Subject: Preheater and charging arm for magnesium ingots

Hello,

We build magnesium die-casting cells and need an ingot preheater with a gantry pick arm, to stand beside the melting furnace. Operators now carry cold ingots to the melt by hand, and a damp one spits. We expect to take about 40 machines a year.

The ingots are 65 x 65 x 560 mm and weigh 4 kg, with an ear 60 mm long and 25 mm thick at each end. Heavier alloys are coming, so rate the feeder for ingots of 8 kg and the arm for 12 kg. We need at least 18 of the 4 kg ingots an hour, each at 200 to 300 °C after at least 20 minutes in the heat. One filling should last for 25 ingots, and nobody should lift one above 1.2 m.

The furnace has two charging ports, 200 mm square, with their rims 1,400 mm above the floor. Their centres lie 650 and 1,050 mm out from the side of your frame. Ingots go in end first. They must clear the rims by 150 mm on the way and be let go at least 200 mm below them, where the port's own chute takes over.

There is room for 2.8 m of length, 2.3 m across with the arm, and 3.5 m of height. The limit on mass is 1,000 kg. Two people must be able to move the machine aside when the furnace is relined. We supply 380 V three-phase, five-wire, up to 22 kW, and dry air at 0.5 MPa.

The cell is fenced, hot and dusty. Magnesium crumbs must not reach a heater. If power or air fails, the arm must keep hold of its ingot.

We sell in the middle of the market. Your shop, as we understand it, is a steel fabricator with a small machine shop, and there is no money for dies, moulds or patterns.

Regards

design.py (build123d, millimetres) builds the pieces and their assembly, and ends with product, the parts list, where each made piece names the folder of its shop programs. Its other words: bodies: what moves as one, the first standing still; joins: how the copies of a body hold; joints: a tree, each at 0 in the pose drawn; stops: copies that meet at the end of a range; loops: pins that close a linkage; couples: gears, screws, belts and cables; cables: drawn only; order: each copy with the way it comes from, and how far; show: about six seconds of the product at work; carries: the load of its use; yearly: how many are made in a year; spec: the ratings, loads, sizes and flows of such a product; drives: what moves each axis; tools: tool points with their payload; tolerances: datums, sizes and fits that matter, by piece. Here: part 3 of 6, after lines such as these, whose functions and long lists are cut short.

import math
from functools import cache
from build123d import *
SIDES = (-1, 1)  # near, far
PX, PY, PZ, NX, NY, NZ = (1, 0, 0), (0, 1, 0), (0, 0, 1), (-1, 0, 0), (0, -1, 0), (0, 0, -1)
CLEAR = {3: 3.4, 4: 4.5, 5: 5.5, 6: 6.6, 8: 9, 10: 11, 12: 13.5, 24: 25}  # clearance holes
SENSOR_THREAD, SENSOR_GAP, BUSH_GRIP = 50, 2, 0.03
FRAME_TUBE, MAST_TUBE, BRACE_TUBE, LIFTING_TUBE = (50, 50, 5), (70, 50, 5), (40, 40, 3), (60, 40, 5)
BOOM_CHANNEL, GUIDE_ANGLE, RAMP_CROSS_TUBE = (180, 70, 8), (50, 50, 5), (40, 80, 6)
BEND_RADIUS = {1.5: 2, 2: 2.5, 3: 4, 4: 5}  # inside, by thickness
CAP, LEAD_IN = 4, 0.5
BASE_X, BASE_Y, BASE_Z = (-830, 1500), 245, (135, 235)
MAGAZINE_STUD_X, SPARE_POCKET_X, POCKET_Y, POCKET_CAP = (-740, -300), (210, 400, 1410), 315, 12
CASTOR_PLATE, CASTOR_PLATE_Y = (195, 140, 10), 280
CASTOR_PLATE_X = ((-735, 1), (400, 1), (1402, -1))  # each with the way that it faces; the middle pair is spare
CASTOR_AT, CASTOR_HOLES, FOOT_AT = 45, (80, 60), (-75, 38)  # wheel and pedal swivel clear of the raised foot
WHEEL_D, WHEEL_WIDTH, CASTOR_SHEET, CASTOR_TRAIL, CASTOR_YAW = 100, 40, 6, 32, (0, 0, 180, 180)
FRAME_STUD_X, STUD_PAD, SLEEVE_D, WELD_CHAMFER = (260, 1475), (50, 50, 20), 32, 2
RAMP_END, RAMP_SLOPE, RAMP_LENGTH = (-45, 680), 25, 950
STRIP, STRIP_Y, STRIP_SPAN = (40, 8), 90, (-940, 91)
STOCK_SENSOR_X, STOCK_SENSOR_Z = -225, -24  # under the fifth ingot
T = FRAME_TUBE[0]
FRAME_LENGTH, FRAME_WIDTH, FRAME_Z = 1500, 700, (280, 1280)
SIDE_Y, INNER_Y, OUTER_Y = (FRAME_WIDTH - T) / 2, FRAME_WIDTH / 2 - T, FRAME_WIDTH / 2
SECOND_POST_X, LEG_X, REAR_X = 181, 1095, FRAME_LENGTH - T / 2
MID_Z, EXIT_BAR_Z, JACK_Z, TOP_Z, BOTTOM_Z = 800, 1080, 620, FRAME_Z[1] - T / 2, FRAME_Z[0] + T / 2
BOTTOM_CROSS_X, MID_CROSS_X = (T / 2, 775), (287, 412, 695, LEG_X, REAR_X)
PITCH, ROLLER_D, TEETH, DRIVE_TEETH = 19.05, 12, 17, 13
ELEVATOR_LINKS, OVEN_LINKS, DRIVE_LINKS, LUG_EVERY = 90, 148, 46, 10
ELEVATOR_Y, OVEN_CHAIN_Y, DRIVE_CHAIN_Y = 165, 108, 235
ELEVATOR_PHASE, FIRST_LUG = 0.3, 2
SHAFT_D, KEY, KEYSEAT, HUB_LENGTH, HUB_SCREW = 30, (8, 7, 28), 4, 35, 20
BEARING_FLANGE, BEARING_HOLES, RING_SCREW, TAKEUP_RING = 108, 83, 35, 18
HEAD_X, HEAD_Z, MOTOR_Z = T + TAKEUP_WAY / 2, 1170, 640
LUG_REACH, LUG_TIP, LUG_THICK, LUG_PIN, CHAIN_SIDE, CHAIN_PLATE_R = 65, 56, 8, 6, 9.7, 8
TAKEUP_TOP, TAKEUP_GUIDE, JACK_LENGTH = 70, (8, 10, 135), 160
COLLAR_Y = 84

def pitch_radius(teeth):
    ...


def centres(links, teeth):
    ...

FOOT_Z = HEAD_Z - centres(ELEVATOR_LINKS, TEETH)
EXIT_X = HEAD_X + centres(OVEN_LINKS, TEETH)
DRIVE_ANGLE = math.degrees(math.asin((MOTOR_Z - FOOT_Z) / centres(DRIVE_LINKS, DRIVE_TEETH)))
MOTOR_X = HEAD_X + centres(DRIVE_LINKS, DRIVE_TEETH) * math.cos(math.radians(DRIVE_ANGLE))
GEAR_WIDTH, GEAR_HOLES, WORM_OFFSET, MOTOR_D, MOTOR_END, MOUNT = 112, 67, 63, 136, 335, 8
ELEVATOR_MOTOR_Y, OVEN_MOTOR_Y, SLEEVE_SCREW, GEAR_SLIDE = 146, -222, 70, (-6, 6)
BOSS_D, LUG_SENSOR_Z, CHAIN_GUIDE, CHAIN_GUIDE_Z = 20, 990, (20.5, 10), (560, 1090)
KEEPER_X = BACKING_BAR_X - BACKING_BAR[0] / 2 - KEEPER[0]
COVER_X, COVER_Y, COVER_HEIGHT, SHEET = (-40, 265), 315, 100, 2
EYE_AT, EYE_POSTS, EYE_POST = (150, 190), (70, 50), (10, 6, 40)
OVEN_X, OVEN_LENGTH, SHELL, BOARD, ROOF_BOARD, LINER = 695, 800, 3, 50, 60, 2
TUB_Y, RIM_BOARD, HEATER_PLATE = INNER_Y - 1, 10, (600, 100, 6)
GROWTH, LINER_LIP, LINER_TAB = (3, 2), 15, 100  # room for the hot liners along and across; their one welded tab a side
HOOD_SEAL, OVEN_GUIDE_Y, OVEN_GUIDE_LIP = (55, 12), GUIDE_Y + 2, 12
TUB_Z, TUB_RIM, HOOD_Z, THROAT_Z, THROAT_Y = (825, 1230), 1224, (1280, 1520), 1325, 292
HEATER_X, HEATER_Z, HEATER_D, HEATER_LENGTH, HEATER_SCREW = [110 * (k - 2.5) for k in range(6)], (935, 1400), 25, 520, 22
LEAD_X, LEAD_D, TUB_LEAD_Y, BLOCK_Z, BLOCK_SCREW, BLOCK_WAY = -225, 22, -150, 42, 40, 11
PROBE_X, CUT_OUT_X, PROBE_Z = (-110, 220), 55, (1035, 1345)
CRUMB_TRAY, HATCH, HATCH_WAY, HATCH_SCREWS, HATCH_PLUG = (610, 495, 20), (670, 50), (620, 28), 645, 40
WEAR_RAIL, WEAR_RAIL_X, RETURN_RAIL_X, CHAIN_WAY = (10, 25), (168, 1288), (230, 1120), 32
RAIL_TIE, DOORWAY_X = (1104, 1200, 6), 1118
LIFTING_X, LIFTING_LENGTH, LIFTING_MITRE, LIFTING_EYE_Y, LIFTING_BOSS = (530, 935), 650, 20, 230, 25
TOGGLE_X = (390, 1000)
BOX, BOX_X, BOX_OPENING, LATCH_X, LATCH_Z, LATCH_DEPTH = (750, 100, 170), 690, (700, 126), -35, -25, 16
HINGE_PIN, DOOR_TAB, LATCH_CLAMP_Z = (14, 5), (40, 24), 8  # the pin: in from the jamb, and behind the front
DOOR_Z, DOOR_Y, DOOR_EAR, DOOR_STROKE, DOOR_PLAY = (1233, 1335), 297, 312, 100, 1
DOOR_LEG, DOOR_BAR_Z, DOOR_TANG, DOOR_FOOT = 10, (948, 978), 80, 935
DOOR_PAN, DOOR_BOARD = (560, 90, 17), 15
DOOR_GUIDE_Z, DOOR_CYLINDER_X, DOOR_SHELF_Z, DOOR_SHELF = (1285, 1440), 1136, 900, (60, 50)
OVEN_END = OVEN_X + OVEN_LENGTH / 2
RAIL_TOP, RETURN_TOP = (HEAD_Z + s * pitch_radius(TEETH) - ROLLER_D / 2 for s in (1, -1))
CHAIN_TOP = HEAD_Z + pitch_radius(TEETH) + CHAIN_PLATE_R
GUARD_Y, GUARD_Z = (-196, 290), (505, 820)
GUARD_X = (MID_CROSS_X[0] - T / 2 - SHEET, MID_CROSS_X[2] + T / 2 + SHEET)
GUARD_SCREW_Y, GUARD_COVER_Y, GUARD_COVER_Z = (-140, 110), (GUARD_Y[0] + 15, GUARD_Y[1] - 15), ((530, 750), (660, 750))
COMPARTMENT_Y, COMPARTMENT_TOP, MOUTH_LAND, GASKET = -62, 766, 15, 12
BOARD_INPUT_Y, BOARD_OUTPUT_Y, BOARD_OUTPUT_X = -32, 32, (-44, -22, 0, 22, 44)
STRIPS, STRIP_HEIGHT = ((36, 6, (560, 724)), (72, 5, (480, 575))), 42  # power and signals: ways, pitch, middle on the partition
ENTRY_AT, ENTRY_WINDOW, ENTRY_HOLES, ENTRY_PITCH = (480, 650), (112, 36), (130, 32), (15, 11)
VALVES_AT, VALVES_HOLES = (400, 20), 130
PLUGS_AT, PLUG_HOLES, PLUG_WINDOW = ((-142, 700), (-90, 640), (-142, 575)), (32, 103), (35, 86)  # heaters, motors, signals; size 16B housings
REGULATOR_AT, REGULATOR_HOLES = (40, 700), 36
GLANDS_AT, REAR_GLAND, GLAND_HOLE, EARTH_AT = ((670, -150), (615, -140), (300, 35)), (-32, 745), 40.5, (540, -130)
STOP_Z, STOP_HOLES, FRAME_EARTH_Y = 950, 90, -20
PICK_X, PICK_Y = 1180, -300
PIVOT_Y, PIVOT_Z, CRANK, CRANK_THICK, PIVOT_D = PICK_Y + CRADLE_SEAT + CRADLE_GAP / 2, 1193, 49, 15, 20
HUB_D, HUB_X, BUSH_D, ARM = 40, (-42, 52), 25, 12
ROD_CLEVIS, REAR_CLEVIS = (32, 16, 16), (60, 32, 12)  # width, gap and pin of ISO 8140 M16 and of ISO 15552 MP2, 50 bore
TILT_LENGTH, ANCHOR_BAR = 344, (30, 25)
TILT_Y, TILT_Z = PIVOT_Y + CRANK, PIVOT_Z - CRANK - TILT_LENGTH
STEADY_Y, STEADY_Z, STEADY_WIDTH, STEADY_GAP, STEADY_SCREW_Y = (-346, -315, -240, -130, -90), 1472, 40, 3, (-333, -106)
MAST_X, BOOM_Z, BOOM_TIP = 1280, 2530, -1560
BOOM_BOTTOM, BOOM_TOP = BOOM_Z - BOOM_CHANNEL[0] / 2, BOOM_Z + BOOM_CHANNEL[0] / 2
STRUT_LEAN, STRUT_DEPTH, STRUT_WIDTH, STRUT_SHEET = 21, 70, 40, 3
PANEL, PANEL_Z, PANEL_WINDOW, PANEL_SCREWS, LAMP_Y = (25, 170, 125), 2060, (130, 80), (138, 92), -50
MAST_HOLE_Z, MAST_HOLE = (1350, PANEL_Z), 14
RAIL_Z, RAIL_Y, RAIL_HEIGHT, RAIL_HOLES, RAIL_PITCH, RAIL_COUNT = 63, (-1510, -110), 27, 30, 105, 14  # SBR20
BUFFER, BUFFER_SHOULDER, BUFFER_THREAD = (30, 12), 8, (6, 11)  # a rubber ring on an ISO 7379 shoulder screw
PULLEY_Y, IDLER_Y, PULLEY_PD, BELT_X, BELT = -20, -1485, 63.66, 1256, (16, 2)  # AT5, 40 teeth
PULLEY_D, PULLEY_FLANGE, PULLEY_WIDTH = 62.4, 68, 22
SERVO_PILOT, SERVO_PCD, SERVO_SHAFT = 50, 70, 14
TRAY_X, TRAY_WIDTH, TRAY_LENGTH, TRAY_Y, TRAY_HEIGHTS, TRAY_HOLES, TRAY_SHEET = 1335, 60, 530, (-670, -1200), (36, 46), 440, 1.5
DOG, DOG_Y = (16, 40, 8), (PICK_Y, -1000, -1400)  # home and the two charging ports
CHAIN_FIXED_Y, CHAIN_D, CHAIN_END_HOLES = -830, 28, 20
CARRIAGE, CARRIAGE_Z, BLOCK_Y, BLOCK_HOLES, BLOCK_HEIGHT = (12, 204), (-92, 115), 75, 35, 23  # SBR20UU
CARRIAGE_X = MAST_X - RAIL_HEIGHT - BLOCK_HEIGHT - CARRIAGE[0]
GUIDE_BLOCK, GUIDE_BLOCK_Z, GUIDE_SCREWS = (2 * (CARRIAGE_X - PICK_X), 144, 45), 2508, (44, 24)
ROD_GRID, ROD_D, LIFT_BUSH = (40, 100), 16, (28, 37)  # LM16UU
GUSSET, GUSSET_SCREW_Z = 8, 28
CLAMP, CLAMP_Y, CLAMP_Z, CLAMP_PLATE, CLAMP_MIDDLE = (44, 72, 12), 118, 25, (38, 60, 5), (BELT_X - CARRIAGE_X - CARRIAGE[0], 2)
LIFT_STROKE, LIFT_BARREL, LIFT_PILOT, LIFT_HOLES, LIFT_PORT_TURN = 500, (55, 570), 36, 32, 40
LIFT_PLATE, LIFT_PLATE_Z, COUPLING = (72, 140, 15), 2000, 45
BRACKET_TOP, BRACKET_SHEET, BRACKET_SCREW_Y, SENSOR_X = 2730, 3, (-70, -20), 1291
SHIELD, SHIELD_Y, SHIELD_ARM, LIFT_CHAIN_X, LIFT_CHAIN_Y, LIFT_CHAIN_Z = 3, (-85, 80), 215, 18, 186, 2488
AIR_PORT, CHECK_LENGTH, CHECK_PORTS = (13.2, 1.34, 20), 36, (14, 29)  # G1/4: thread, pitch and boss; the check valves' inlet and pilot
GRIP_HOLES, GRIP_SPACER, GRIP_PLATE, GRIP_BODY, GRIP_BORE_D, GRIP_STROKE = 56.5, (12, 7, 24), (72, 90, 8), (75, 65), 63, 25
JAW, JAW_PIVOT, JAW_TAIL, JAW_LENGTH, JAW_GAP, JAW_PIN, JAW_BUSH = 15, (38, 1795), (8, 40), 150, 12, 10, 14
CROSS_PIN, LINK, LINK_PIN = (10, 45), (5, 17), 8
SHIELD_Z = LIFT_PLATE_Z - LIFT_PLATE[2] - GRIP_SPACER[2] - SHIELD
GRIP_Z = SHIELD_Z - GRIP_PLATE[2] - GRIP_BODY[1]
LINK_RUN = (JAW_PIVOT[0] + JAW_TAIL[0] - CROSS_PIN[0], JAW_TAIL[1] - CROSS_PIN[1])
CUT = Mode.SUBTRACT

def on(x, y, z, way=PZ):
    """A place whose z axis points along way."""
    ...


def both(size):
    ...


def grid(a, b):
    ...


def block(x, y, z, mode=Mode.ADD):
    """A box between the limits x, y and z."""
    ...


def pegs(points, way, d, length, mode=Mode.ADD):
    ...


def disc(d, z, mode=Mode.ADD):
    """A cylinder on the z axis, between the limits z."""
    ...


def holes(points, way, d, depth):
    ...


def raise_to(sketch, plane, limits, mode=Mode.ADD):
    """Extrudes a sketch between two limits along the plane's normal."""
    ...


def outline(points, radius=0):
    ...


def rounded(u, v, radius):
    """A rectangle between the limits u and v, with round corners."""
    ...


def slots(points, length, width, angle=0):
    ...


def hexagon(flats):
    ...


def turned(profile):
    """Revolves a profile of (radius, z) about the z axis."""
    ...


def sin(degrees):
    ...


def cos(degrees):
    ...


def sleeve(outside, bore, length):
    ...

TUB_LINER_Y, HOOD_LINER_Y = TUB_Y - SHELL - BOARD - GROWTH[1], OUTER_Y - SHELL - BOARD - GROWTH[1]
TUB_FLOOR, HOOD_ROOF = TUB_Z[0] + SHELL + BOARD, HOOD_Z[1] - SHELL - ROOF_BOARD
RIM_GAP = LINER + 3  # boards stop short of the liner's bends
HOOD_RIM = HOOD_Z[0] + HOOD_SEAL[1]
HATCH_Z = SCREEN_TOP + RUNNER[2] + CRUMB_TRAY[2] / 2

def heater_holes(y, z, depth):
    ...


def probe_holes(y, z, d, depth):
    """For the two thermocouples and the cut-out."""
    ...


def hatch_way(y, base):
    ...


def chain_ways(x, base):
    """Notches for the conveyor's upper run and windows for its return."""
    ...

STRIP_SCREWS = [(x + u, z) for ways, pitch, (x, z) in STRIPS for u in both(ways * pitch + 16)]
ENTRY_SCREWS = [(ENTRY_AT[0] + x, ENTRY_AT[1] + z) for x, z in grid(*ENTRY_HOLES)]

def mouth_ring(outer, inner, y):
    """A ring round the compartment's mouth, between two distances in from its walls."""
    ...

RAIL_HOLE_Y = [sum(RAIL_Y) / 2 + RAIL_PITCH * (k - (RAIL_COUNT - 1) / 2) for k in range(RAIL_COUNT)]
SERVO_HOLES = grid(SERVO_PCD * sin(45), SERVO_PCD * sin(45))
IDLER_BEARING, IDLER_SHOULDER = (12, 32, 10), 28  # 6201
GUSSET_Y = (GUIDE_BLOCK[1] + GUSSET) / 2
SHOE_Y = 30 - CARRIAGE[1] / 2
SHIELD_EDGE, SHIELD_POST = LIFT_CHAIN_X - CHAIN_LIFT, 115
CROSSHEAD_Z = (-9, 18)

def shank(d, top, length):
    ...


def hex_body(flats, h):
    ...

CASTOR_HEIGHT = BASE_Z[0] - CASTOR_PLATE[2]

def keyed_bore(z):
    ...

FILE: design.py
def toothed_disc(teeth):
    """A 12B wheel with a gap on +y."""
    r = pitch_radius(teeth)
    with BuildSketch(mode=Mode.PRIVATE) as shape:
        Circle(r + 3.9)
        with PolarLocations(r, teeth, start_angle=90):
            Circle(ROLLER_D / 2 + 0.1, mode=CUT)
            Polygon((-2.6, 5.5), (-2.6, -5.5), (6, -10.2), (6, 10.2), align=None, mode=CUT)
    raise_to(shape.sketch, Plane.XY, both(11))


def sprocket(teeth, hub):
    with BuildPart() as piece:
        toothed_disc(teeth)
        disc(hub, (0, HUB_LENGTH))
        keyed_bore((-6, HUB_LENGTH))
        holes([(0, 0, HUB_SCREW)], PY, 8, hub / 2)
    return piece.part


def make_idler_sprocket():
    with BuildPart() as piece:
        toothed_disc(TEETH)
        hub = (COLLAR_Y + 8.3 - OVEN_CHAIN_Y, ELEVATOR_Y - 5.8 - OVEN_CHAIN_Y)
        disc(50, hub)
        disc(SHAFT_D + 0.08, hub, CUT)
    return piece.part


def make_collar():  # DIN 705 A30
    with BuildPart() as piece:
        disc(45, both(16))
        disc(SHAFT_D, both(16), CUT)
        holes([(0, 0, 0)], PY, 8, 25)
    return piece.part


def chain_pins(links, teeth, phase):
    """Pin centres, clockwise round one wheel at the origin and another out along x."""
    r, run, pins = pitch_radius(teeth), (links - teeth) / 2, []
    for k in range(links):
        lap, s = divmod((k + phase) % links, links / 2)
        angle = 90 - max(s - run, 0) * 360 / teeth
        x, y = min(s, run) * PITCH + r * cos(angle), r * sin(angle)
        pins.append((run * PITCH - x, -y) if lap else (x, y))
    return pins


def roller_chain(links, teeth, phase):
    pins, r, span = chain_pins(links, teeth, phase), pitch_radius(teeth), centres(links, teeth)
    with BuildSketch(mode=Mode.PRIVATE) as plates:
        with Locations((span / 2, 0)):
            SlotCenterToCenter(span, 2 * r + 11)
            SlotCenterToCenter(span, 2 * r - 11, mode=CUT)
        with Locations(*pins):
            Circle(CHAIN_PLATE_R)
    for s in SIDES:
        raise_to(plates.sketch, Plane.XY, (s * 5.9, s * CHAIN_SIDE))
    pegs([(x, y, -5.9) for x, y in pins], PZ, ROLLER_D, 11.8)


def lug_places(side):
    pins = chain_pins(ELEVATOR_LINKS, TEETH, ELEVATOR_PHASE)
    links = [(pins[k], pins[k + 1]) for k in range(FIRST_LUG, ELEVATOR_LINKS, LUG_EVERY)]
    return [Pos((a[0] + b[0]) / 2, (a[1] + b[1]) / 2, -side * (CHAIN_SIDE + LUG_THICK / 2)) * Rot(0, 0, math.degrees(math.atan2(b[1] - a[1], b[0] - a[0]))) for a, b in links]


def lug_pins(side):
    """On the lugs' outer faces, with z outward."""
    return [place * on(x, 0, -side * LUG_THICK / 2, (0, 0, -side)) for place in lug_places(side) for x in both(PITCH)]


def elevator_chain(side):
    """Every tenth link has two extended pins with threaded ends on the outer side."""
    with BuildPart() as piece:
        roller_chain(ELEVATOR_LINKS, TEETH, ELEVATOR_PHASE)
        with Locations(*[place * Pos(0, 0, -LUG_THICK - 1) for place in lug_pins(side)]):
            Cylinder(LUG_PIN / 2, LUG_THICK + 9, align=(Align.CENTER, Align.CENTER, Align.MIN))
    return piece.part


def plain_chain(links, teeth, phase):
    with BuildPart() as piece:
        roller_chain(links, teeth, phase)
    return piece.part


def make_flange_bearing():  # UCF206, with its outer ring and seals
    with BuildPart() as piece:
        raise_to(rounded(both(BEARING_FLANGE), both(BEARING_FLANGE), 12), Plane.XY, (0, 13))
        turned([(0, 13), (42, 13), (38, 28), (34, 31), (0, 31)])
        disc(44.1, (0, 31), CUT)
        holes([(x, y, 0) for x, y in grid(BEARING_HOLES, BEARING_HOLES)], PZ, 12, 13)
    return piece.part


def make_take_up_bearing():  # UCT206
    with BuildPart() as piece:
        raise_to(rounded(both(102), (-40, 45), 5), Plane.XY, both(22))
        raise_to(rounded(both(56), (30, TAKEUP_TOP), 8), Plane.XY, both(22))
        raise_to(rounded(both(30), (46, TAKEUP_TOP - 10), 3), Plane.XY, both(22), CUT)
        disc(76, both(27))
        for s in SIDES:
            block((s * 44.5, s * 51), both(100), both(12), CUT)
        disc(44.1, both(27), CUT)
    return piece.part


def make_bearing_ring():  # UC206 inner ring
    with BuildPart() as piece:
        disc(44, (2, 40))
        disc(SHAFT_D, (2, 40), CUT)
        holes([(0, 0, RING_SCREW)], PY, 6, 25)
    return piece.part


GEAR_TAPS = [(x, y) for x, y in grid(GEAR_HOLES, GEAR_HOLES)]
TERMINAL_BOX = (190, WORM_OFFSET, -MOTOR_D / 2 - 22)


def make_gearmotor():
    """The hollow shaft is on z; helical stage, motor, brake and fan cowl follow each other along x."""
    r, half = MOTOR_D / 2, GEAR_WIDTH / 2
    with BuildPart() as piece:
        raise_to(rounded((-58, 72), (-72, 100), 14), Plane.XY, both(GEAR_WIDTH))
        for s in SIDES:
            for y in (52, 66, 80):
                block((-44, 58), (y, y + 7), (s * (half - 6), s * half), CUT)
        side = [(72, 0), (72, 36), (88, 36), (88, r), (128, r), (128, r - 8), (240, r - 8), (240, r), (MOTOR_END - 55, r)]
        dome = [(MOTOR_END - 55 + 55 * sin(a), r * cos(a)) for a in range(15, 90, 15)] + [(MOTOR_END, 0)]
        revolve(Pos(0, WORM_OFFSET) * outline(side + dome), Axis((0, WORM_OFFSET, 0), PX))
        with BuildSketch(Plane((128, WORM_OFFSET, 0), z_dir=PX)):
            with PolarLocations(r - 6, 20):
                Rectangle(11, 4)
        extrude(amount=112)
        x, y, z = TERMINAL_BOX
        raise_to(rounded((x - 42, x + 42), (y - 42, y + 42), 6), Plane.XY, (z - 20, -r + 20))
        disc(45.1, both(GEAR_WIDTH), CUT)
        for s in SIDES:
            holes([(u, v, s * half) for u, v in GEAR_TAPS], (0, 0, -s), 8, 18)
    return piece.part


def make_gearmotor_sleeve():
    with BuildPart() as piece:
        z = (1 - GEAR_WIDTH / 2, SLEEVE_SCREW + 6)
        disc(45, z)
        keyed_bore(z)
        holes([(0, 0, SLEEVE_SCREW)], NY, 6, 25)
    return piece.part


def fibre_board(x, y, z):
    with BuildPart() as piece:
        block(x, y, z)
    return piece.part


BOARD_X = both(OVEN_LENGTH - 2 * SHELL)
TUB_BOARD, HOOD_BOARD = TUB_RIM - RIM_GAP - TUB_FLOOR, HOOD_ROOF - HOOD_RIM - RIM_GAP


def lead_way(y, z):
    block((LEAD_X - 14, LEAD_X + 14), y, z, CUT)


def deck_board(half, t):
    side = [(half - 4, 0), (half, 4), (half, t - 4), (half - 4, t)]
    raise_to(outline(side + [(-y, z) for y, z in side[::-1]]), Plane.YZ, BOARD_X)
    lead_way((-half, BOARD - half), (0, t))


def make_tub_floor_board():
    with BuildPart() as piece:
        deck_board(TUB_Y - SHELL, BOARD)
        lead_way((SHELL - TUB_Y, TUB_LEAD_Y + 14), (0, 30))
    return piece.part


def make_hood_roof_board():
    with BuildPart() as piece:
        deck_board(OUTER_Y - SHELL, ROOF_BOARD)
        for y in STEADY_SCREW_Y:
            block((BOARD_X[1] - 4, BOARD_X[1]), (y - 7, y + 7), (0, ROOF_BOARD), CUT)
    return piece.part


def heater_board(height, heater, lead):
    with BuildPart() as piece:
        block(BOARD_X, (0, BOARD), (0, height))
        heater_holes(0, heater, BOARD)
        block(both(HEATER_PLATE[0] + 4), (0, HEATER_PLATE[2] + 1), [heater + z for z in both(HEATER_PLATE[1] + 4)], CUT)
        lead_way((0, BOARD - 8), lead)
    return piece.part


def probe_board(height, probe, hatch=False):
    with BuildPart() as piece:
        block(BOARD_X, (-BOARD, 0), (0, height))
        probe_holes(0, probe, 14, BOARD)
        if hatch:
            hatch_way((-BOARD, 0), TUB_FLOOR)
            for x in both(HATCH_SCREWS):
                block((x - 7, x + 7), (-4, 0), (0, HATCH_Z - TUB_FLOOR + 7), CUT)
    return piece.part


def make_tub_end_board():
    with BuildPart() as piece:
        block((0, BOARD), both(2 * (TUB_LINER_Y + GROWTH[1])), (0, TUB_BOARD))
        chain_ways((0, BOARD), TUB_FLOOR)
    return piece.part


def make_rim_board():
    """It is cemented to the frame's cool top rail, behind the oven guide."""
    return fibre_board(BOARD_X, both(RIM_BOARD), (0, T - 2 * LINER))


def make_hood_seal():
    return fibre_board(both(OVEN_LENGTH - 4 * SHELL), both(HOOD_SEAL[0]), (0, HOOD_SEAL[1]))


def make_hatch_plug():
    return fibre_board(both(HATCH_WAY[0] - 4), both(HATCH_WAY[1] - 2), (-HATCH_PLUG - SHELL, 0))


def make_door_board():
    return fibre_board(both(DOOR_PAN[0] - 10), both(DOOR_PAN[1] - 10), (LINER, LINER + DOOR_BOARD))


HEATER_FLANGE, HEATER_HEAD = 5, 42


def make_heater():
    """The origin is under its flange; the sheath points to -z."""
    with BuildPart() as piece:
        disc(HEATER_D, (-HEATER_LENGTH - 8, 0))
        raise_to(slots([(0, 0)], 2 * HEATER_SCREW + 18, 34, 90), Plane.XY, (0, HEATER_FLANGE))
        disc(28, (0, HEATER_HEAD - 12))
        pegs([(s * 7, 0, HEATER_HEAD - 12) for s in SIDES], PZ, 5, 12)
        holes([(0, s * HEATER_SCREW, 0) for s in SIDES], PZ, CLEAR[5], HEATER_FLANGE)
    return piece.part


def make_terminal_block():
    """Four lives, neutral and earth."""
    with BuildPart() as piece:
        block(both(2 * BLOCK_SCREW + 14), both(20), (0, 7))
        block(both(6 * BLOCK_WAY), both(20), (7, 26))
        holes([(s * BLOCK_SCREW, 0, 0) for s in SIDES], PZ, CLEAR[4], 7)
    return piece.part


def make_thermocouple():
    with BuildPart() as piece:
        hex_body(17, 10)
        turned([(0, -110), (3, -110), (3, -8), (6, -8), (6, 10), (5, 10), (5, 36), (0, 36)])
    return piece.part


def make_cut_out():
    with BuildPart() as piece:
        hex_body(17, 8)
        turned([(0, -100), (3, -100), (3, -8), (6, -8), (6, 8), (0, 8)])
        raise_to(rounded(both(36), both(44), 4), Plane.XY, (8, 36))
        disc(8, (36, 41))  # reset button
    return piece.part


def make_earth_stud():
    with BuildPart() as piece:
        hex_body(8, 5)
        disc(11, (0, 1.5))
        disc(5, (-10, 12))
    return piece.part


def make_grommet():
    with BuildPart() as piece:
        turned([(8, -11), (LEAD_D / 2 - 0.2, -11), (LEAD_D / 2 - 0.2, 0), (13, 0), (13, 2), (8, 2)])
    return piece.part


def make_mast_grommet():
    r, wall = MAST_HOLE / 2, MAST_TUBE[2]
    with BuildPart() as piece:
        turned([(4, -wall - 2), (r, -wall - 2), (r + 1, -wall), (r, -wall), (r, 0), (r + 3, 0), (r + 3, 2), (4, 2)])
    return piece.part


def make_conduit_elbow():
    with BuildPart() as piece:
        disc(20, (-SHELL - 5, 0))
        disc(40, (0, 44))
        pegs([(0, 0, 24)], PY, 36, 30)
        disc(14, (-SHELL - 5, 24), CUT)
        disc(30, (4, 40), CUT)
        holes([(0, 0, 24)], PY, 26, 30)
    return piece.part


def make_toggle_latch():
    """The origin is on the joint between rail and hood; z points outward, y up."""
    with BuildPart() as piece:
        block(both(24), (-42, -8), (0, 3))
        raise_to(outline([(-44, 3), (-44, 8), (-16, 15), (-10, 13), (-10, 3)]), Plane.YZ, both(14))
        for s in SIDES:
            pegs([(s * 8, -18, 9)], PY, 3, 39)
        pegs([(-9.5, 19.5, 9)], PX, 3, 19)
    return piece.part


def make_toggle_keeper():
    with BuildPart() as piece:
        block(both(24), (6, 28), (0, 3))
        block(both(12), (12, 18), (3, 14))
    return piece.part


def make_door_hinge():
    """The origin is where its pin leaves the lintel; the pin draws back to let the door off."""
    with BuildPart() as piece:
        block(both(16), both(2 * HINGE_PIN[1]), (0, 16))
        disc(5, (-20, 0))
    return piece.part


def make_hinge_leaf():
    with BuildPart() as piece:
        block(both(12), both(2 * HINGE_PIN[1]), (-24, -0.1))
        disc(5.1, (-24, 0), CUT)
    return piece.part


def make_door_latch():
    with BuildPart() as piece:
        raise_to(rounded(both(24), both(84), 5), Plane.XZ, (SHEET, SHEET + 4))
        raise_to(rounded(both(14), (-34, 20), 3), Plane.XZ, (SHEET + 4, SHEET + 7))
        pegs([(0, -SHEET - 4, 29)], NY, 13, 3)
        block(both(18), (-SHEET, LATCH_DEPTH), both(74))
        holes([(0, LATCH_DEPTH, LATCH_Z)], NY, 12.1, 12)
        holes([(0, LATCH_DEPTH, LATCH_CLAMP_Z)], NY, 5, 10)
    return piece.part


def make_latch_bracket():
    """It bears on the back of the door and draws the lock's flange against the front."""
    with BuildPart() as piece:
        block(both(28), (0, LATCH_DEPTH + 2.5), (LATCH_CLAMP_Z - 20, LATCH_CLAMP_Z + 20))
        block(both(24), (0, LATCH_DEPTH + 0.5), (LATCH_CLAMP_Z - 20, LATCH_CLAMP_Z + 20), CUT)
        holes([(0, LATCH_DEPTH, LATCH_CLAMP_Z)], PY, CLEAR[5], 3)
    return piece.part


def make_latch_spindle():
    with BuildPart() as piece:
        disc(12, (-11.9, 0.2))
        block(both(8), both(8), (0, 3))
        disc(5, (-7, 3), CUT)
    return piece.part


def make_latch_cam():
    """A quarter turn brings its nose behind the sill."""
    with BuildPart() as piece:
        block((-47, 7), both(14), (0.2, 3.2))
        block((-47, -40), both(14), (0.3 - LATCH_DEPTH, 3.2))
        block(both(8.1), both(8.1), (0, 4), CUT)
    return piece.part


def make_proximity_switch():
    """M12 x 1, with its face at the origin."""
    with BuildPart() as piece:
        disc(12, (0, SENSOR_THREAD))
        disc(9, (SENSOR_THREAD, SENSOR_THREAD + 9))
    return piece.part


def make_photo_eye():
    """It hangs under its plate by an M12 x 1 neck."""
    with BuildPart() as piece:
        raise_to(rounded(both(34), both(22), 3), Plane.XY, (-34, 0))
        disc(12, (0, 12))
    return piece.part


def make_emergency_stop():
    with BuildPart() as piece:
        raise_to(rounded(both(46), both(70), 6), Plane.XY, (0, 45))
        raise_to(rounded(both(20), both(STOP_HOLES + 16), 4), Plane.XY, (0, 4))
        turned([(0, 45), (10, 45), (10, 55), (20, 57), (20, 63), (12, 68), (0, 69)])
        holes([(0, y, 0) for y in both(STOP_HOLES)], PZ, CLEAR[5], 4)
    return piece.part


def terminal_strip(ways, pitch, _):
    span = ways * pitch + 16
    with BuildPart() as piece:
        block(both(span + 16), both(35), (0, 4))
        with Locations(*[(pitch * (k - (ways - 1) / 2), 0, 2 + STRIP_HEIGHT / 2) for k in range(ways)]):
            Box(pitch - 0.6, 48, STRIP_HEIGHT - 4)
        holes([(x, 0, 0) for x in both(span)], PZ, CLEAR[4], 4)
    return piece.part


def make_lid_gasket():
    with BuildPart() as piece:
        mouth_ring(MOUTH_LAND - GASKET, MOUTH_LAND, (-BEND_RADIUS[SHEET], 0))
    return piece.part


# What passes from the compartment to the drive side, with its diameter
ENTRIES = {"stock": 4, "lug": 4, "eye": 4, "cradle": 4, "doorway": 4, "door": 4, "upender": 4, "display": 6, "dump": 4, "frame earth": 4, "elevator": 9, "conveyor": 9,
           **{f"hose {k}": 6 for k in range(4)}, **{f"coil {k}": 4 for k in range(len(BOARD_OUTPUT_X))}}
ENTRY_SPOTS = {name: (ENTRY_PITCH[0] * (k // 3 - 3), ENTRY_PITCH[1] * (k % 3 - 1)) for k, name in enumerate(ENTRIES)}


def make_entry_plate():
    """Its membrane is pierced for each cable and hose, and seals round it."""
    with BuildPart() as piece:
        raise_to(rounded(both(ENTRY_HOLES[0] + 17), both(ENTRY_HOLES[1] + 26), 6), Plane.XY, (0, 4))
        raise_to(rounded(both(ENTRY_WINDOW[0]), both(ENTRY_WINDOW[1] + 6), 4), Plane.XY, (4, 12))
        holes([(x, y, 0) for x, y in grid(*ENTRY_HOLES)], PZ, CLEAR[4], 4)
        for name, d in ENTRIES.items():
            holes([(*ENTRY_SPOTS[name], 0)], PZ, d + 0.4, 12)
    return piece.part


VALVE_X, VALVE_PORT = [26 * (k - 1.5) for k in range(4)], (9, 68)  # door, upender, lift, grip


def make_valve_manifold():
    with BuildPart() as piece:
        block(both(VALVES_HOLES + 14), both(50), (0, 4))
        block(both(112), both(50), (4, 26))
        for x in VALVE_X:
            block((x - 11, x + 11), (-58, 35), (26, 58))
            pegs([(x, s * VALVE_PORT[0], 58) for s in SIDES], PZ, 14, VALVE_PORT[1] - 58)
        block((VALVE_X[2] - 11, VALVE_X[2] + 11), (35, 58), (26, 58))  # the lift valve's second coil
        pegs([(56, 0, 17)], PX, 14, 4)
        holes([(x, 0, 0) for x in both(VALVES_HOLES)], PZ, CLEAR[4], 4)
    return piece.part


def make_socket():
    with BuildPart() as piece:
        raise_to(rounded(both(PLUG_HOLES[0] + 11), both(PLUG_HOLES[1] + 10), 4), Plane.XY, (0, 4))
        raise_to(rounded(both(PLUG_WINDOW[0] + 8), both(PLUG_WINDOW[1] + 6), 6), Plane.XY, (4, 30))
        raise_to(rounded(both(PLUG_WINDOW[0]), both(PLUG_WINDOW[1] - 6), 4), Plane.XY, (18, 30), CUT)
        block(both(PLUG_WINDOW[0] - 2), both(PLUG_WINDOW[1] - 8), (-20, 0))
        holes([(x, y, 0) for x, y in grid(*PLUG_HOLES)], PZ, CLEAR[4], 4)
    return piece.part


def make_air_regulator():
    with BuildPart() as piece:
        block(both(REGULATOR_HOLES + 14), (-20, 55), (0, 4))
        block(both(48), both(40), (4, 52))
        pegs([(0, -20, 28)], NY, 40, 85)
        pegs([(0, 20, 30)], PY, 24, 38)
        disc(36, (52, 68))
        disc(12, (-14, 0))  # outlet
        pegs([(24, 0, 28)], PX, 14, 30)  # inlet
        block((-54, -24), both(30), (8, 48))  # dump valve
        holes([(x, 45, 0) for x in both(REGULATOR_HOLES)], PZ, CLEAR[4], 4)
    return piece.part


def make_conduit_gland():
    """It snaps into its hole."""
    with BuildPart() as piece:
        turned([(16, -30), (22, -30), (22, -6), (25, -6), (25, 0), (20.2, 0), (20.2, SHEET), (20.7, SHEET), (19.5, 9), (16, 9)])
    return piece.part


def make_alarm_display():
    with BuildPart() as piece:
        raise_to(rounded(both(PANEL_SCREWS[0] + 12), both(PANEL_SCREWS[1] + 12), 3), Plane.YZ, (-3, 0))
        raise_to(rounded(both(PANEL_WINDOW[0]), both(PANEL_WINDOW[1]), 2), Plane.YZ, (0, 20))
        raise_to(rounded((-30, 62), both(44), 2), Plane.YZ, (-3, -2), CUT)
        holes([(0, y, z) for y, z in grid(*PANEL_SCREWS)], NX, CLEAR[3], 3)
        holes([(-3, LAMP_Y, 0)], PX, 16, 12)
    return piece.part


def make_alarm_lamp():
    with BuildPart() as piece:
        turned([(0, -10), (8, -10), (8, 0), (11, 0), (11, 3), (7, 6), (0, 7)])
    return piece.part


# Air cylinders: the barrel's inside is its bore between the covers; the rod carries the piston

DOOR_BARREL = 168


def make_door_cylinder():  # ISO 6432, 25 bore
    with BuildPart() as piece:
        disc(28, (-DOOR_BARREL, 0))
        disc(22, (0, 18))
        disc(25, (-DOOR_BARREL + 25, -DOOR_BARREL + 40 + DOOR_STROKE), CUT)
        pegs([(0, 0, z) for z in (-DOOR_BARREL + 14, -14)], PY, 10, 24)
        disc(10.08, (-40, 18), CUT)
    return piece.part


DOOR_ROD_TOP = DOOR_FOOT + SHELL + 10 - (DOOR_SHELF_Z - CAP)


def make_door_rod():
    with BuildPart() as piece:
        disc(24.92, (-DOOR_BARREL + 25, -DOOR_BARREL + 40))
        disc(10, (-DOOR_BARREL + 25, DOOR_ROD_TOP))
    return piece.part


TILT_BODY, TILT_STROKE = (27, 233), 100
TILT_SPARE = TILT_STROKE - 2 * CRANK  # the lying cradle rests on its screw before the piston bottoms


def clevis(size, z, nose, throat, root):
    """A fork whose pin lies along x at the height z; its other heights count from the pin."""
    width, gap, pin = size
    block(both(width), both(2 * pin), (z + nose, z + root))
    block(both(gap), both(2 * pin), (z + nose, z + throat), CUT)
    holes([(-width / 2, 0, z)], PX, pin, width)


def make_upender_cylinder():  # ISO 15552, 50 bore
    with BuildPart() as piece:
        raise_to(rounded(both(64), both(64), 8), Plane.XY, (TILT_BODY[0] - 11, TILT_BODY[1]))
        disc(40, (TILT_BODY[1], TILT_BODY[1] + 25))
        clevis(REAR_CLEVIS, 0, -12, 16, TILT_BODY[0])
        disc(50, (65, 95 + TILT_STROKE), CUT)
        disc(20.08, (100, TILT_BODY[1] + 25), CUT)
        pegs([(0, 32, z) for z in (TILT_BODY[0] + 16, TILT_BODY[1] - 16)], PY, 14, 12)
    return piece.part


def make_cable_tie():
    """It holds the reed switches' cable to the upender's barrel."""
    with BuildPart() as piece:
        for gap, mode in ((1.2, Mode.ADD), (0, CUT)):
            raise_to(rounded(both(64 + 2 * gap), both(64 + 2 * gap), 8 + gap), Plane.XY, both(5), mode)
            raise_to(outline([(-22, 30), (22, 30), (22, 32 + gap), (2, 36.2 + gap), (-2, 36.2 + gap), (-22, 32 + gap)]), Plane.XY, both(5), mode)
    return piece.part

def make_upender_rod():
    with BuildPart() as piece:
        disc(49.92, (65 + TILT_SPARE, 95 + TILT_SPARE))
        disc(20, (65 + TILT_SPARE, TILT_LENGTH - 64))
        raise_to(hexagon(24), Plane.XY, (TILT_LENGTH - 72, TILT_LENGTH - 64))  # lock nut
        clevis(ROD_CLEVIS, TILT_LENGTH, 19, -32, -64)
    return piece.part


LIFT_CAP, LIFT_COVER, LIFT_PISTON, LIFT_PORT = 20, 30, 20, (0, 42, 16)
LIFT_TAPS = grid(LIFT_HOLES, LIFT_HOLES)


def make_lift_cylinder():
    d, length = LIFT_BARREL
    with BuildPart() as piece:
        disc(d, (0, length - LIFT_CAP))
        disc(LIFT_PILOT - 0.05, (-3, 0))
        disc(50, (LIFT_COVER, length - LIFT_CAP), CUT)
        pegs([(0, 20, LIFT_PORT[2])], PY, AIR_PORT[2], LIFT_PORT[1] - 20)
        holes([LIFT_PORT], NY, AIR_PORT[0], 9)
        disc(20.08, (-3, LIFT_COVER), CUT)
        holes([(x, y, 0) for x, y in LIFT_TAPS], PZ, 5, 13)
    return piece.part


def make_lift_cap():
    r = LIFT_BARREL[0] / 2
    with BuildPart() as piece:
        turned([(0, 0), (r + 1, 0), (r + 1, LIFT_CAP - 4), (r - 4, LIFT_CAP), (0, LIFT_CAP)])
        pegs([(0, 0, 9)], PX, 14, r + 8)
    return piece.part


LIFT_NOSE = GUIDE_BLOCK_Z + GUIDE_BLOCK[2]


def make_lift_rod():
    """The origin is the shoulder above its M18 x 1.5 end."""
    piston = LIFT_NOSE + LIFT_COVER - LIFT_PLATE_Z - COUPLING
    with BuildPart() as piece:
        disc(49.92, (piston, piston + LIFT_PISTON))
        disc(20, (0, piston))
        disc(18, (-18, 0))
    return piece.part


def make_floating_joint():
    with BuildPart() as piece:
        hex_body(27, 10)
        turned([(0, -14), (6, -14), (6, 10), (15, 12), (16, 22), (15, 32), (12.5, 34), (12.5, COUPLING), (0, COUPLING)])
        disc(18, (COUPLING - 20, COUPLING), CUT)
    return piece.part


GRIP_BORE, GRIP_PORT = (14, 24 + GRIP_STROKE), (0, GRIP_BODY[0] / 2 + 4, GRIP_BODY[1] - 12)


def make_grip_cylinder():
    w, h = GRIP_BODY
    with BuildPart() as piece:
        raise_to(rounded(both(w), both(w), 5), Plane.XY, (0, h))
        disc(GRIP_BORE_D, GRIP_BORE, CUT)
        disc(20.08, (0, GRIP_BORE[0]), CUT)
        holes([(x, y, 0) for x, y in grid(GRIP_HOLES, GRIP_HOLES)], PZ, CLEAR[6], h)
        pegs([(0, w / 2, 10)], PY, 12, 12)
        pegs([GRIP_PORT], NY, AIR_PORT[2], 4)
        holes([GRIP_PORT], NY, AIR_PORT[0], 9)
    return piece.part


GRIP_SHOULDER = JAW_PIVOT[1] + CROSS_PIN[1] + CROSSHEAD_Z[1] - GRIP_Z


def make_grip_rod():
    with BuildPart() as piece:
        disc(GRIP_BORE_D - 0.08, (GRIP_BORE[0], GRIP_BORE[1] - GRIP_STROKE))
        disc(20, (GRIP_SHOULDER, GRIP_BORE[0]))
        disc(8, (GRIP_SHOULDER - 14, GRIP_SHOULDER))
    return piece.part


def make_check_valve():
    """Screwed into the port that holds the load, it keeps the air in if a hose bursts; the other port's line pilots it open."""
    with BuildPart() as piece:
        hex_body(17, 6)
        disc(AIR_PORT[0], (-8, 0))
        disc(AIR_PORT[2], (6, CHECK_LENGTH))
        for z, d in zip(CHECK_PORTS, (12, 9)):
            pegs([(0, 0, z)], PY, d, 22)
    return piece.part


def make_flanged_bush():
    with BuildPart() as piece:
        turned([(PIVOT_D / 2 + 0.01, -25), ((BUSH_D + BUSH_GRIP) / 2, -25), ((BUSH_D + BUSH_GRIP) / 2, 0), (16, 0), (16, 2), (PIVOT_D / 2 + 0.01, 2)])
    return piece.part


RAIL_FOOT = 5


def make_rail():  # SBR20; the origin is under its middle, and it stands out toward -x
    length = RAIL_Y[1] - RAIL_Y[0]
    with BuildPart() as piece:
        half = [(0, 22.5), (-RAIL_FOOT, 22.5), (-RAIL_FOOT, 9), (-12, 4), (-20, 4)]
        raise_to(outline(half + [(x, -z) for x, z in half[::-1]]), Plane.XZ, both(length))
        pegs([(-RAIL_HEIGHT, -length / 2, 0)], PY, 20, length)
        holes([(0, y - sum(RAIL_Y) / 2, z) for y in RAIL_HOLE_Y for z in both(RAIL_HOLES)], NX, CLEAR[5], RAIL_FOOT)
        for s in SIDES:
            holes([(-RAIL_HEIGHT, s * length / 2, 0)], (0, -s, 0), 6, 14)
    return piece.part


def make_rail_block():  # SBR20UU; the origin is on the shaft
    with BuildPart() as piece:
        block((-BLOCK_HEIGHT, 16), both(50), both(48))
        holes([(0, -25, 0)], PY, 20.06, 50)
        raise_to(outline([(0, 5), (10, 5), (16, 12), (16, -12), (10, -5), (0, -5)]), Plane.XZ, both(50), CUT)
        holes([(-BLOCK_HEIGHT, y, z) for y, z in grid(BLOCK_HOLES, BLOCK_HOLES)], PX, 6, 12)
    return piece.part


def make_buffer():
    """The rail block squeezes it against the stop washer."""
    return sleeve(BUFFER[0], BUFFER_SHOULDER, BUFFER[1])


def make_buffer_screw():  # ISO 7379; the origin is on the shoulder, which seats on the rail's end
    seat, head, head_height, key = BUFFER[1] + CAP, 13, 5.5, 4
    with BuildPart() as piece:
        disc(BUFFER_SHOULDER, (0, seat))
        disc(head, (seat, seat + head_height))
        shank(BUFFER_THREAD[0], 0, BUFFER_THREAD[1])
        raise_to(hexagon(key), Plane.XY, (seat + 2, seat + head_height), CUT)
    return piece.part


SERVO_LENGTH = 250


def make_servo():
    """60 flange, 50 pilot, M5 on a 70 circle; the shaft points to -z."""
    with BuildPart() as piece:
        raise_to(rounded(both(60), both(60), 6), Plane.XY, (0, 18))
        disc(58, (18, 70))
        raise_to(rounded(both(60), both(60), 6), Plane.XY, (70, SERVO_LENGTH - 30))
        disc(56, (SERVO_LENGTH - 30, SERVO_LENGTH))
        disc(SERVO_PILOT, (-3, 0))
        disc(SERVO_SHAFT + 0.08, (-3, 30), CUT)
        pegs([(0, 20, z) for z in (150, SERVO_LENGTH - 15)], PY, 16, 24)
        holes([(x, y, 0) for x, y in SERVO_HOLES], PZ, 5, 12)
    return piece.part


PULLEY_FACE = MAST_X + BOOM_CHANNEL[2] - BELT_X + PULLEY_WIDTH / 2


def make_servo_shaft():
    with BuildPart() as piece:
        disc(SERVO_SHAFT, (-PULLEY_FACE, 29.9))
        block(both(5), (0, 9), (2 - PULLEY_FACE, -10))  # its key
    return piece.part


def make_drive_pulley():
    r, w = PULLEY_D / 2, PULLEY_WIDTH
    with BuildPart() as piece:
        disc(PULLEY_D, (0, w))
        with PolarLocations(r, 40):
            Box(2.4, 2.7, 2 * w, mode=CUT)
        for z in ((0, 2), (w - 2, w)):
            disc(PULLEY_FLANGE, z)
        disc(34, (w, w + 11))
        disc(SERVO_SHAFT, (0, w + 11), CUT)
        block(both(5), (0, 9.3), (0, w + 11), CUT)
        holes([(0, 0, w + 5.5)], PY, 5, 20)
    return piece.part


def make_belt():
    span = PULLEY_Y - IDLER_Y
    with BuildPart() as piece:
        with BuildSketch(Plane.YZ):
            SlotCenterToCenter(span, PULLEY_D + 2 * BELT[1])
            SlotCenterToCenter(span, PULLEY_D, mode=CUT)
        extrude(amount=BELT[0] / 2, both=True)
    return piece.part


def make_chain_end():
    with BuildPart() as piece:
        block(both(CHAIN_D + 8), both(40), (0, CHAIN_D + 6))
        block(both(CHAIN_D + 2), both(40), (4.5, CHAIN_D + 6), CUT)
        holes([(0, y, 0) for y in both(CHAIN_END_HOLES)], PZ, CLEAR[4], 4.5)
    return piece.part


# ---------------------------------------------------------------- where the copies stand; near ones come first

HALF_TURN, UPSIDE_DOWN, ALONG_Y = Rot(0, 0, 180), Rot(180, 0, 0), Rot(90, 0, 0)


def pair(x, y, z):
    return [Pos(x, s * y, z) for s in SIDES]


def facing(x, y, z):
    """Near and far, with z outward and y up."""
    return [Location(Plane((x, s * y, z), x_dir=(-s, 0, 0), z_dir=(0, s, 0))) for s in SIDES]


def under(places, *inner):
    return [place * local for place in places for local in inner]


def toward(x, y, z, way, x_dir):
    return Location(Plane((x, y, z), x_dir=x_dir, z_dir=way))


def upright(angle, teeth):
    """The turn of a shaft that puts a tooth gap at angle and its keyway nearest the top."""
    step = 360 / teeth
    return (angle - 90 + step / 2) % step - step / 2


def chain_turns(slope, phase, links, teeth):
    return [upright(slope + 90 - (phase - run) * 360 / teeth, teeth) for run in (0, (links - teeth) / 2)]


FOOT_TURN, HEAD_TURN = chain_turns(90, ELEVATOR_PHASE, ELEVATOR_LINKS, TEETH)
DRIVE_PHASE = (DRIVE_ANGLE - FOOT_TURN) * DRIVE_TEETH / 360 % 1
IDLER_TURN, EXIT_TURN = chain_turns(0, 0, OVEN_LINKS, TEETH)
MOTOR_TURN = chain_turns(DRIVE_ANGLE, DRIVE_PHASE, DRIVE_LINKS, DRIVE_TEETH)[1]


def on_shaft(x, z, turn, y=0, outward=-1):
    """On a cross shaft, with z toward the near side, or toward the far one."""
    return Pos(x, y, z) * ALONG_Y * Rot(0, 0, turn) * Rot(0, 90 + 90 * outward, 0)


def radial(out, z):
    return on(0, out, z, PY)


HEAD_SHAFT, FOOT_SHAFT_AT, EXIT_SHAFT = (HEAD_X, HEAD_Z, HEAD_TURN), (HEAD_X, FOOT_Z, FOOT_TURN), (EXIT_X, HEAD_Z, EXIT_TURN)
MOTOR_SHAFT = (MOTOR_X, MOTOR_Z, MOTOR_TURN)
RAMP = Pos(RAMP_END[0], 0, RAMP_END[1]) * Rot(0, RAMP_SLOPE, 0)
CASTOR_PLATES = [Pos(x, s * CASTOR_PLATE_Y, BASE_Z[0] - CASTOR_PLATE[2] / 2) * Rot(90 - 90 * s, 0, 0) * Rot(0, 90 - 90 * way, 0) for s in SIDES for x, way in CASTOR_PLATE_X]
CORNERS = [(x, way, s) for s in SIDES for x, way in CASTOR_PLATE_X[::2]]
CASTORS = [Pos(x + way * CASTOR_AT, s * CASTOR_PLATE_Y, CASTOR_HEIGHT) for x, way, s in CORNERS]
CASTOR_SEATS = under(CASTORS, *[on(x, y, -CASTOR_SHEET, NZ) for x, y in grid(*CASTOR_HOLES)])
SWIVELS = [place * Rot(0, 0, yaw) for place, yaw in zip(CASTORS, CASTOR_YAW)]
FEET = [Pos(x + way * FOOT_AT[0], s * (CASTOR_PLATE_Y + FOOT_AT[1]), 0) for x, way, s in CORNERS]
MAGAZINE_STUDS = [Pos(x, s * POCKET_Y, 0) for s in SIDES for x in MAGAZINE_STUD_X]
FRAME_STUDS = [Pos(x, s * BASE_Y, 0) for s in SIDES for x in FRAME_STUD_X]
LUG_Z = BOTTOM_Z - T / 2
ELEVATOR_CHAINS = [Pos(HEAD_X, s * ELEVATOR_Y, FOOT_Z) * ALONG_Y * Rot(0, 0, 90) for s in SIDES]
SPROCKETS = [on_shaft(*shaft, s * ELEVATOR_Y, s) for shaft in (HEAD_SHAFT, FOOT_SHAFT_AT) for s in SIDES] + [on_shaft(*EXIT_SHAFT, s * OVEN_CHAIN_Y, -s) for s in SIDES]
DRIVE_SPROCKETS = [on_shaft(*shaft, DRIVE_CHAIN_Y, 1) for shaft in (FOOT_SHAFT_AT, MOTOR_SHAFT)]
FLANGE_BEARINGS = facing(HEAD_X, OUTER_Y, HEAD_Z) + facing(EXIT_X, OUTER_Y, HEAD_Z)
RINGS = [on_shaft(*shaft, s * y, s) for shaft, y in ((HEAD_SHAFT, OUTER_Y), (EXIT_SHAFT, OUTER_Y), (FOOT_SHAFT_AT, SIDE_Y - TAKEUP_RING)) for s in SIDES]
COLLARS = [on_shaft(*HEAD_SHAFT, s * COLLAR_Y) for s in SIDES]
GEARMOTORS = [on_shaft(MOTOR_X, MOTOR_Z, 0, ELEVATOR_MOTOR_Y), on_shaft(EXIT_X, HEAD_Z, -90, OVEN_MOTOR_Y)]
SLEEVES = [on_shaft(*MOTOR_SHAFT, ELEVATOR_MOTOR_Y), on_shaft(*EXIT_SHAFT, OVEN_MOTOR_Y)]
COVER_TOP = FRAME_Z[1] + COVER_HEIGHT
EYE_PLATE = Pos(*EYE_AT, COVER_TOP + EYE_POST[2])
OVEN_ENDS = [Pos(OVEN_X, 0, 0), Pos(OVEN_X, 0, 0) * HALF_TURN]  # entry, exit
WALL_Y = (TUB_Y, OUTER_Y)  # of the tub and the hood
BOXES = [Pos(BOX_X, -y, z) for y, z in zip(WALL_Y, HEATER_Z)]
BOX_FRONTS = under(BOXES, Pos(0, SHEET - BOX[1], 0))
HEATERS = [toward(OVEN_X + x, -y - SHEET, z, NY, PX) for y, z in zip(WALL_Y, HEATER_Z) for x in HEATER_X]
BLOCKS = [toward(OVEN_X + LEAD_X, -y - SHEET, z + BLOCK_Z, NY, PX) for y, z in zip(WALL_Y, HEATER_Z)]
CUT_OUTS = [facing(OVEN_X + CUT_OUT_X, y, z)[1] for y, z in zip(WALL_Y, PROBE_Z)]
HATCH_AT = facing(OVEN_X, TUB_Y, HATCH_Z)[1]
HATCH_SEATS = under([HATCH_AT], *[Pos(x, 0, SHELL) for x in both(HATCH_SCREWS)])
LIFTING_BARS = [Pos(x, 0, HOOD_Z[1] + LIFTING_TUBE[1] / 2) for x in LIFTING_X]
TOGGLES = [place for x in TOGGLE_X for place in facing(x, OUTER_Y, HOOD_Z[0])]
DOOR_CYLINDER = Pos(DOOR_CYLINDER_X, 0, DOOR_SHELF_Z - CAP)
DOOR_PAN_AT = toward(OVEN_END + DOOR_PLAY + SHELL + DOOR_PAN[2], 0, sum(DOOR_Z) / 2, NX, PY)
GUARD_FLOOR_Z = GUARD_Z[0] + SHEET
SOCKETS = [toward(GUARD_X[1], y, z, PX, PY) for y, z in PLUGS_AT]
REGULATOR = toward(GUARD_X[1], *REGULATOR_AT, PX, PY)
STOP_BUTTON = facing(REAR_X, OUTER_Y, STOP_Z)[1]
PIVOT = Pos(PICK_X, PIVOT_Y, PIVOT_Z)
STRUT_X, STRUT_Z = MAST_X + MAST_TUBE[0], FRAME_Z[1] + T
PANEL_AT = Pos(STRUT_X - PANEL[0], -OUTER_Y - PANEL[1] / 2, PANEL_Z)
RAILS = [Pos(MAST_X, sum(RAIL_Y) / 2, BOOM_Z + s * RAIL_Z) for s in SIDES]
RAIL_ENDS = [on(MAST_X - RAIL_HEIGHT, y, BOOM_Z + k * RAIL_Z, (0, s, 0)) for y, s in zip(RAIL_Y, SIDES) for k in SIDES]
WEB_BACK = MAST_X + BOOM_CHANNEL[2]
SERVO = toward(WEB_BACK, PULLEY_Y, BOOM_Z, PX, PY)
PULLEY = toward(BELT_X - PULLEY_WIDTH / 2, PULLEY_Y, BOOM_Z, PX, PY)
IDLER_BEARINGS = [on(BELT_X - PULLEY_WIDTH / 2 + k * IDLER_BEARING[2], IDLER_Y, BOOM_Z, PX) for k in range(2)]
CARRIAGE_AT = Pos(CARRIAGE_X, PICK_Y, BOOM_Z)
BRACKET = CARRIAGE_AT * Pos(0, 0, CARRIAGE_Z[1])
BELT_BLOCK = CARRIAGE_AT * Pos(CARRIAGE[0], CLAMP_Y, PULLEY_D / 2)
CHAIN_ENDS = [Pos(TRAY_X, CHAIN_FIXED_Y, BOOM_TOP + TRAY_SHEET), Pos(TRAY_X, PICK_Y + SHOE_Y, BRACKET_TOP),
              toward(PICK_X + SHIELD_EDGE, PICK_Y + LIFT_CHAIN_Y, SHIELD_Z + SHIELD_POST - 22, PX, PY), toward(PICK_X + LIFT_CHAIN_X, PICK_Y + GUSSET_Y + GUSSET / 2, LIFT_CHAIN_Z, PY, NX)]
TIE_Z = RAIL_TOP - WEAR_RAIL[1] - RAIL_TIE[2]
SENSOR_SEATS = [RAMP * Pos(STOCK_SENSOR_X, 0, STOCK_SENSOR_Z), Pos(PICK_X, 0, TIE_Z), Pos(SENSOR_X, PICK_Y, BOOM_Z + CARRIAGE_Z[1]), Pos(DOORWAY_X, 0, TIE_Z)]
SENSORS = [RAMP * on(STOCK_SENSOR_X, 0, STRIP[1] - SENSOR_GAP, NZ), on(PICK_X, 0, CHAIN_TOP - SENSOR_GAP, NZ), Pos(SENSOR_X, PICK_Y, BOOM_TOP + DOG[2] + SENSOR_GAP),
           on(DOORWAY_X, 0, CHAIN_TOP - SENSOR_GAP, NZ), on(KEEPER_X + SENSOR_GAP, 0, LUG_SENSOR_Z, PX)]  # stock, cradle, traverse, doorway, elevator
HINGES = under(BOX_FRONTS, *[Pos(s * (BOX_OPENING[0] / 2 - HINGE_PIN[0]), HINGE_PIN[1], k * BOX_OPENING[1] / 2) * Rot(0, 90 - 90 * k, 0) for s in SIDES for k in SIDES])
SPINDLES = under(BOX_FRONTS, toward(LATCH_X, LATCH_DEPTH, LATCH_Z, PY, PX))
GEAR_SEATS = [place * on(x, y, s * (GEAR_WIDTH / 2 + MOUNT), (0, 0, s)) for place, s in zip(GEARMOTORS, (1, -1)) for x, y in GEAR_TAPS]
BEARING_SEATS = under(FLANGE_BEARINGS, *[Pos(x, y, 13) for x, y in grid(BEARING_HOLES, BEARING_HOLES)])
LIFTING_EYES = under(LIFTING_BARS, *pair(0, LIFTING_EYE_Y, LIFTING_TUBE[1] / 2))
STEADY_SEATS = [on(OVEN_END + SHELL, y, STEADY_Z, PX) for y in STEADY_SCREW_Y]
PANEL_SEATS = [PANEL_AT * on(-3, y, z, NX) for y, z in grid(*PANEL_SCREWS)]
COVER_SEATS = [on(x + s * SHEET, y, z, (s, 0, 0)) for y, levels in zip(GUARD_COVER_Y, GUARD_COVER_Z) for x, s in zip(GUARD_X, SIDES) for z in levels]
FITTING_SEATS = ([Pos(VALVES_AT[0] + x, VALVES_AT[1], GUARD_FLOOR_Z + 4) for x in both(VALVES_HOLES)] + under(SOCKETS, *[Pos(x, y, 4) for x, y in grid(*PLUG_HOLES)])
                 + [REGULATOR * Pos(x, 45, 4) for x in both(REGULATOR_HOLES)])
PARTITION_SEATS = [on(x, COMPARTMENT_Y - 4, z, NY) for x, z in STRIP_SCREWS + ENTRY_SCREWS]
CHAIN_END_SEATS = under(CHAIN_ENDS, *[Pos(0, y, 4.5) for y in both(CHAIN_END_HOLES)])
CLEVIS_BOLT, ANCHOR_BOLT = (on(PICK_X + size[0] / 2, TILT_Y, z, PX) for size, z in ((ROD_CLEVIS, TILT_Z + TILT_LENGTH), (REAR_CLEVIS, TILT_Z)))
GLANDS = [Pos(x, y, GUARD_Z[0]) for x, y in GLANDS_AT] + [on(GUARD_X[1], *REAR_GLAND, NX), on(OVEN_X + LEAD_X, TUB_LEAD_Y, COMPARTMENT_TOP + SHEET, NZ)]
EARTHS = [Pos(*EARTH_AT, GUARD_FLOOR_Z)] + under(BLOCKS, Pos(0, -2 * BLOCK_Z, 0)) + [on(MID_CROSS_X[2] - T / 2, FRAME_EARTH_Y, MID_Z, NX)]  # guard, tub, hood, frame
ARM_AXIS = Pos(PICK_X, PICK_Y, 0)
RODS = [ARM_AXIS * Pos(x, y, 0) for x, y in grid(*ROD_GRID)]
GRIP_SCREWS = [ARM_AXIS * Pos(x, y, 0) for x, y in grid(GRIP_HOLES, GRIP_HOLES)]
FINGERS = [ARM_AXIS * Pos(0, 0, JAW_PIVOT[1]) * Rot(0, 0, 90 - 90 * s) for s in SIDES]
LINKS = under(FINGERS, Pos(0, *CROSS_PIN) * Rot(math.degrees(math.atan2(LINK_RUN[1], LINK_RUN[0])), 0, 0))
LINK_X = (JAW + LINK[0]) / 2 + 0.3
CHECK_VALVES = [toward(PICK_X - LIFT_PORT[1], PICK_Y, LIFT_NOSE + LIFT_PORT[2], NX, PZ), toward(PICK_X, PICK_Y + GRIP_PORT[1], GRIP_Z + GRIP_PORT[2], PY, NZ)]  # lift, grip


def strut_place(s, toe, start, length, way):
    along = start + length / 2
    return toward(STRUT_X + toe - along * sin(STRUT_LEAN), s * SIDE_Y, STRUT_Z + along * cos(STRUT_LEAN),
                  (way * cos(STRUT_LEAN), 0, way * sin(STRUT_LEAN)), (-sin(STRUT_LEAN), 0, cos(STRUT_LEAN)))
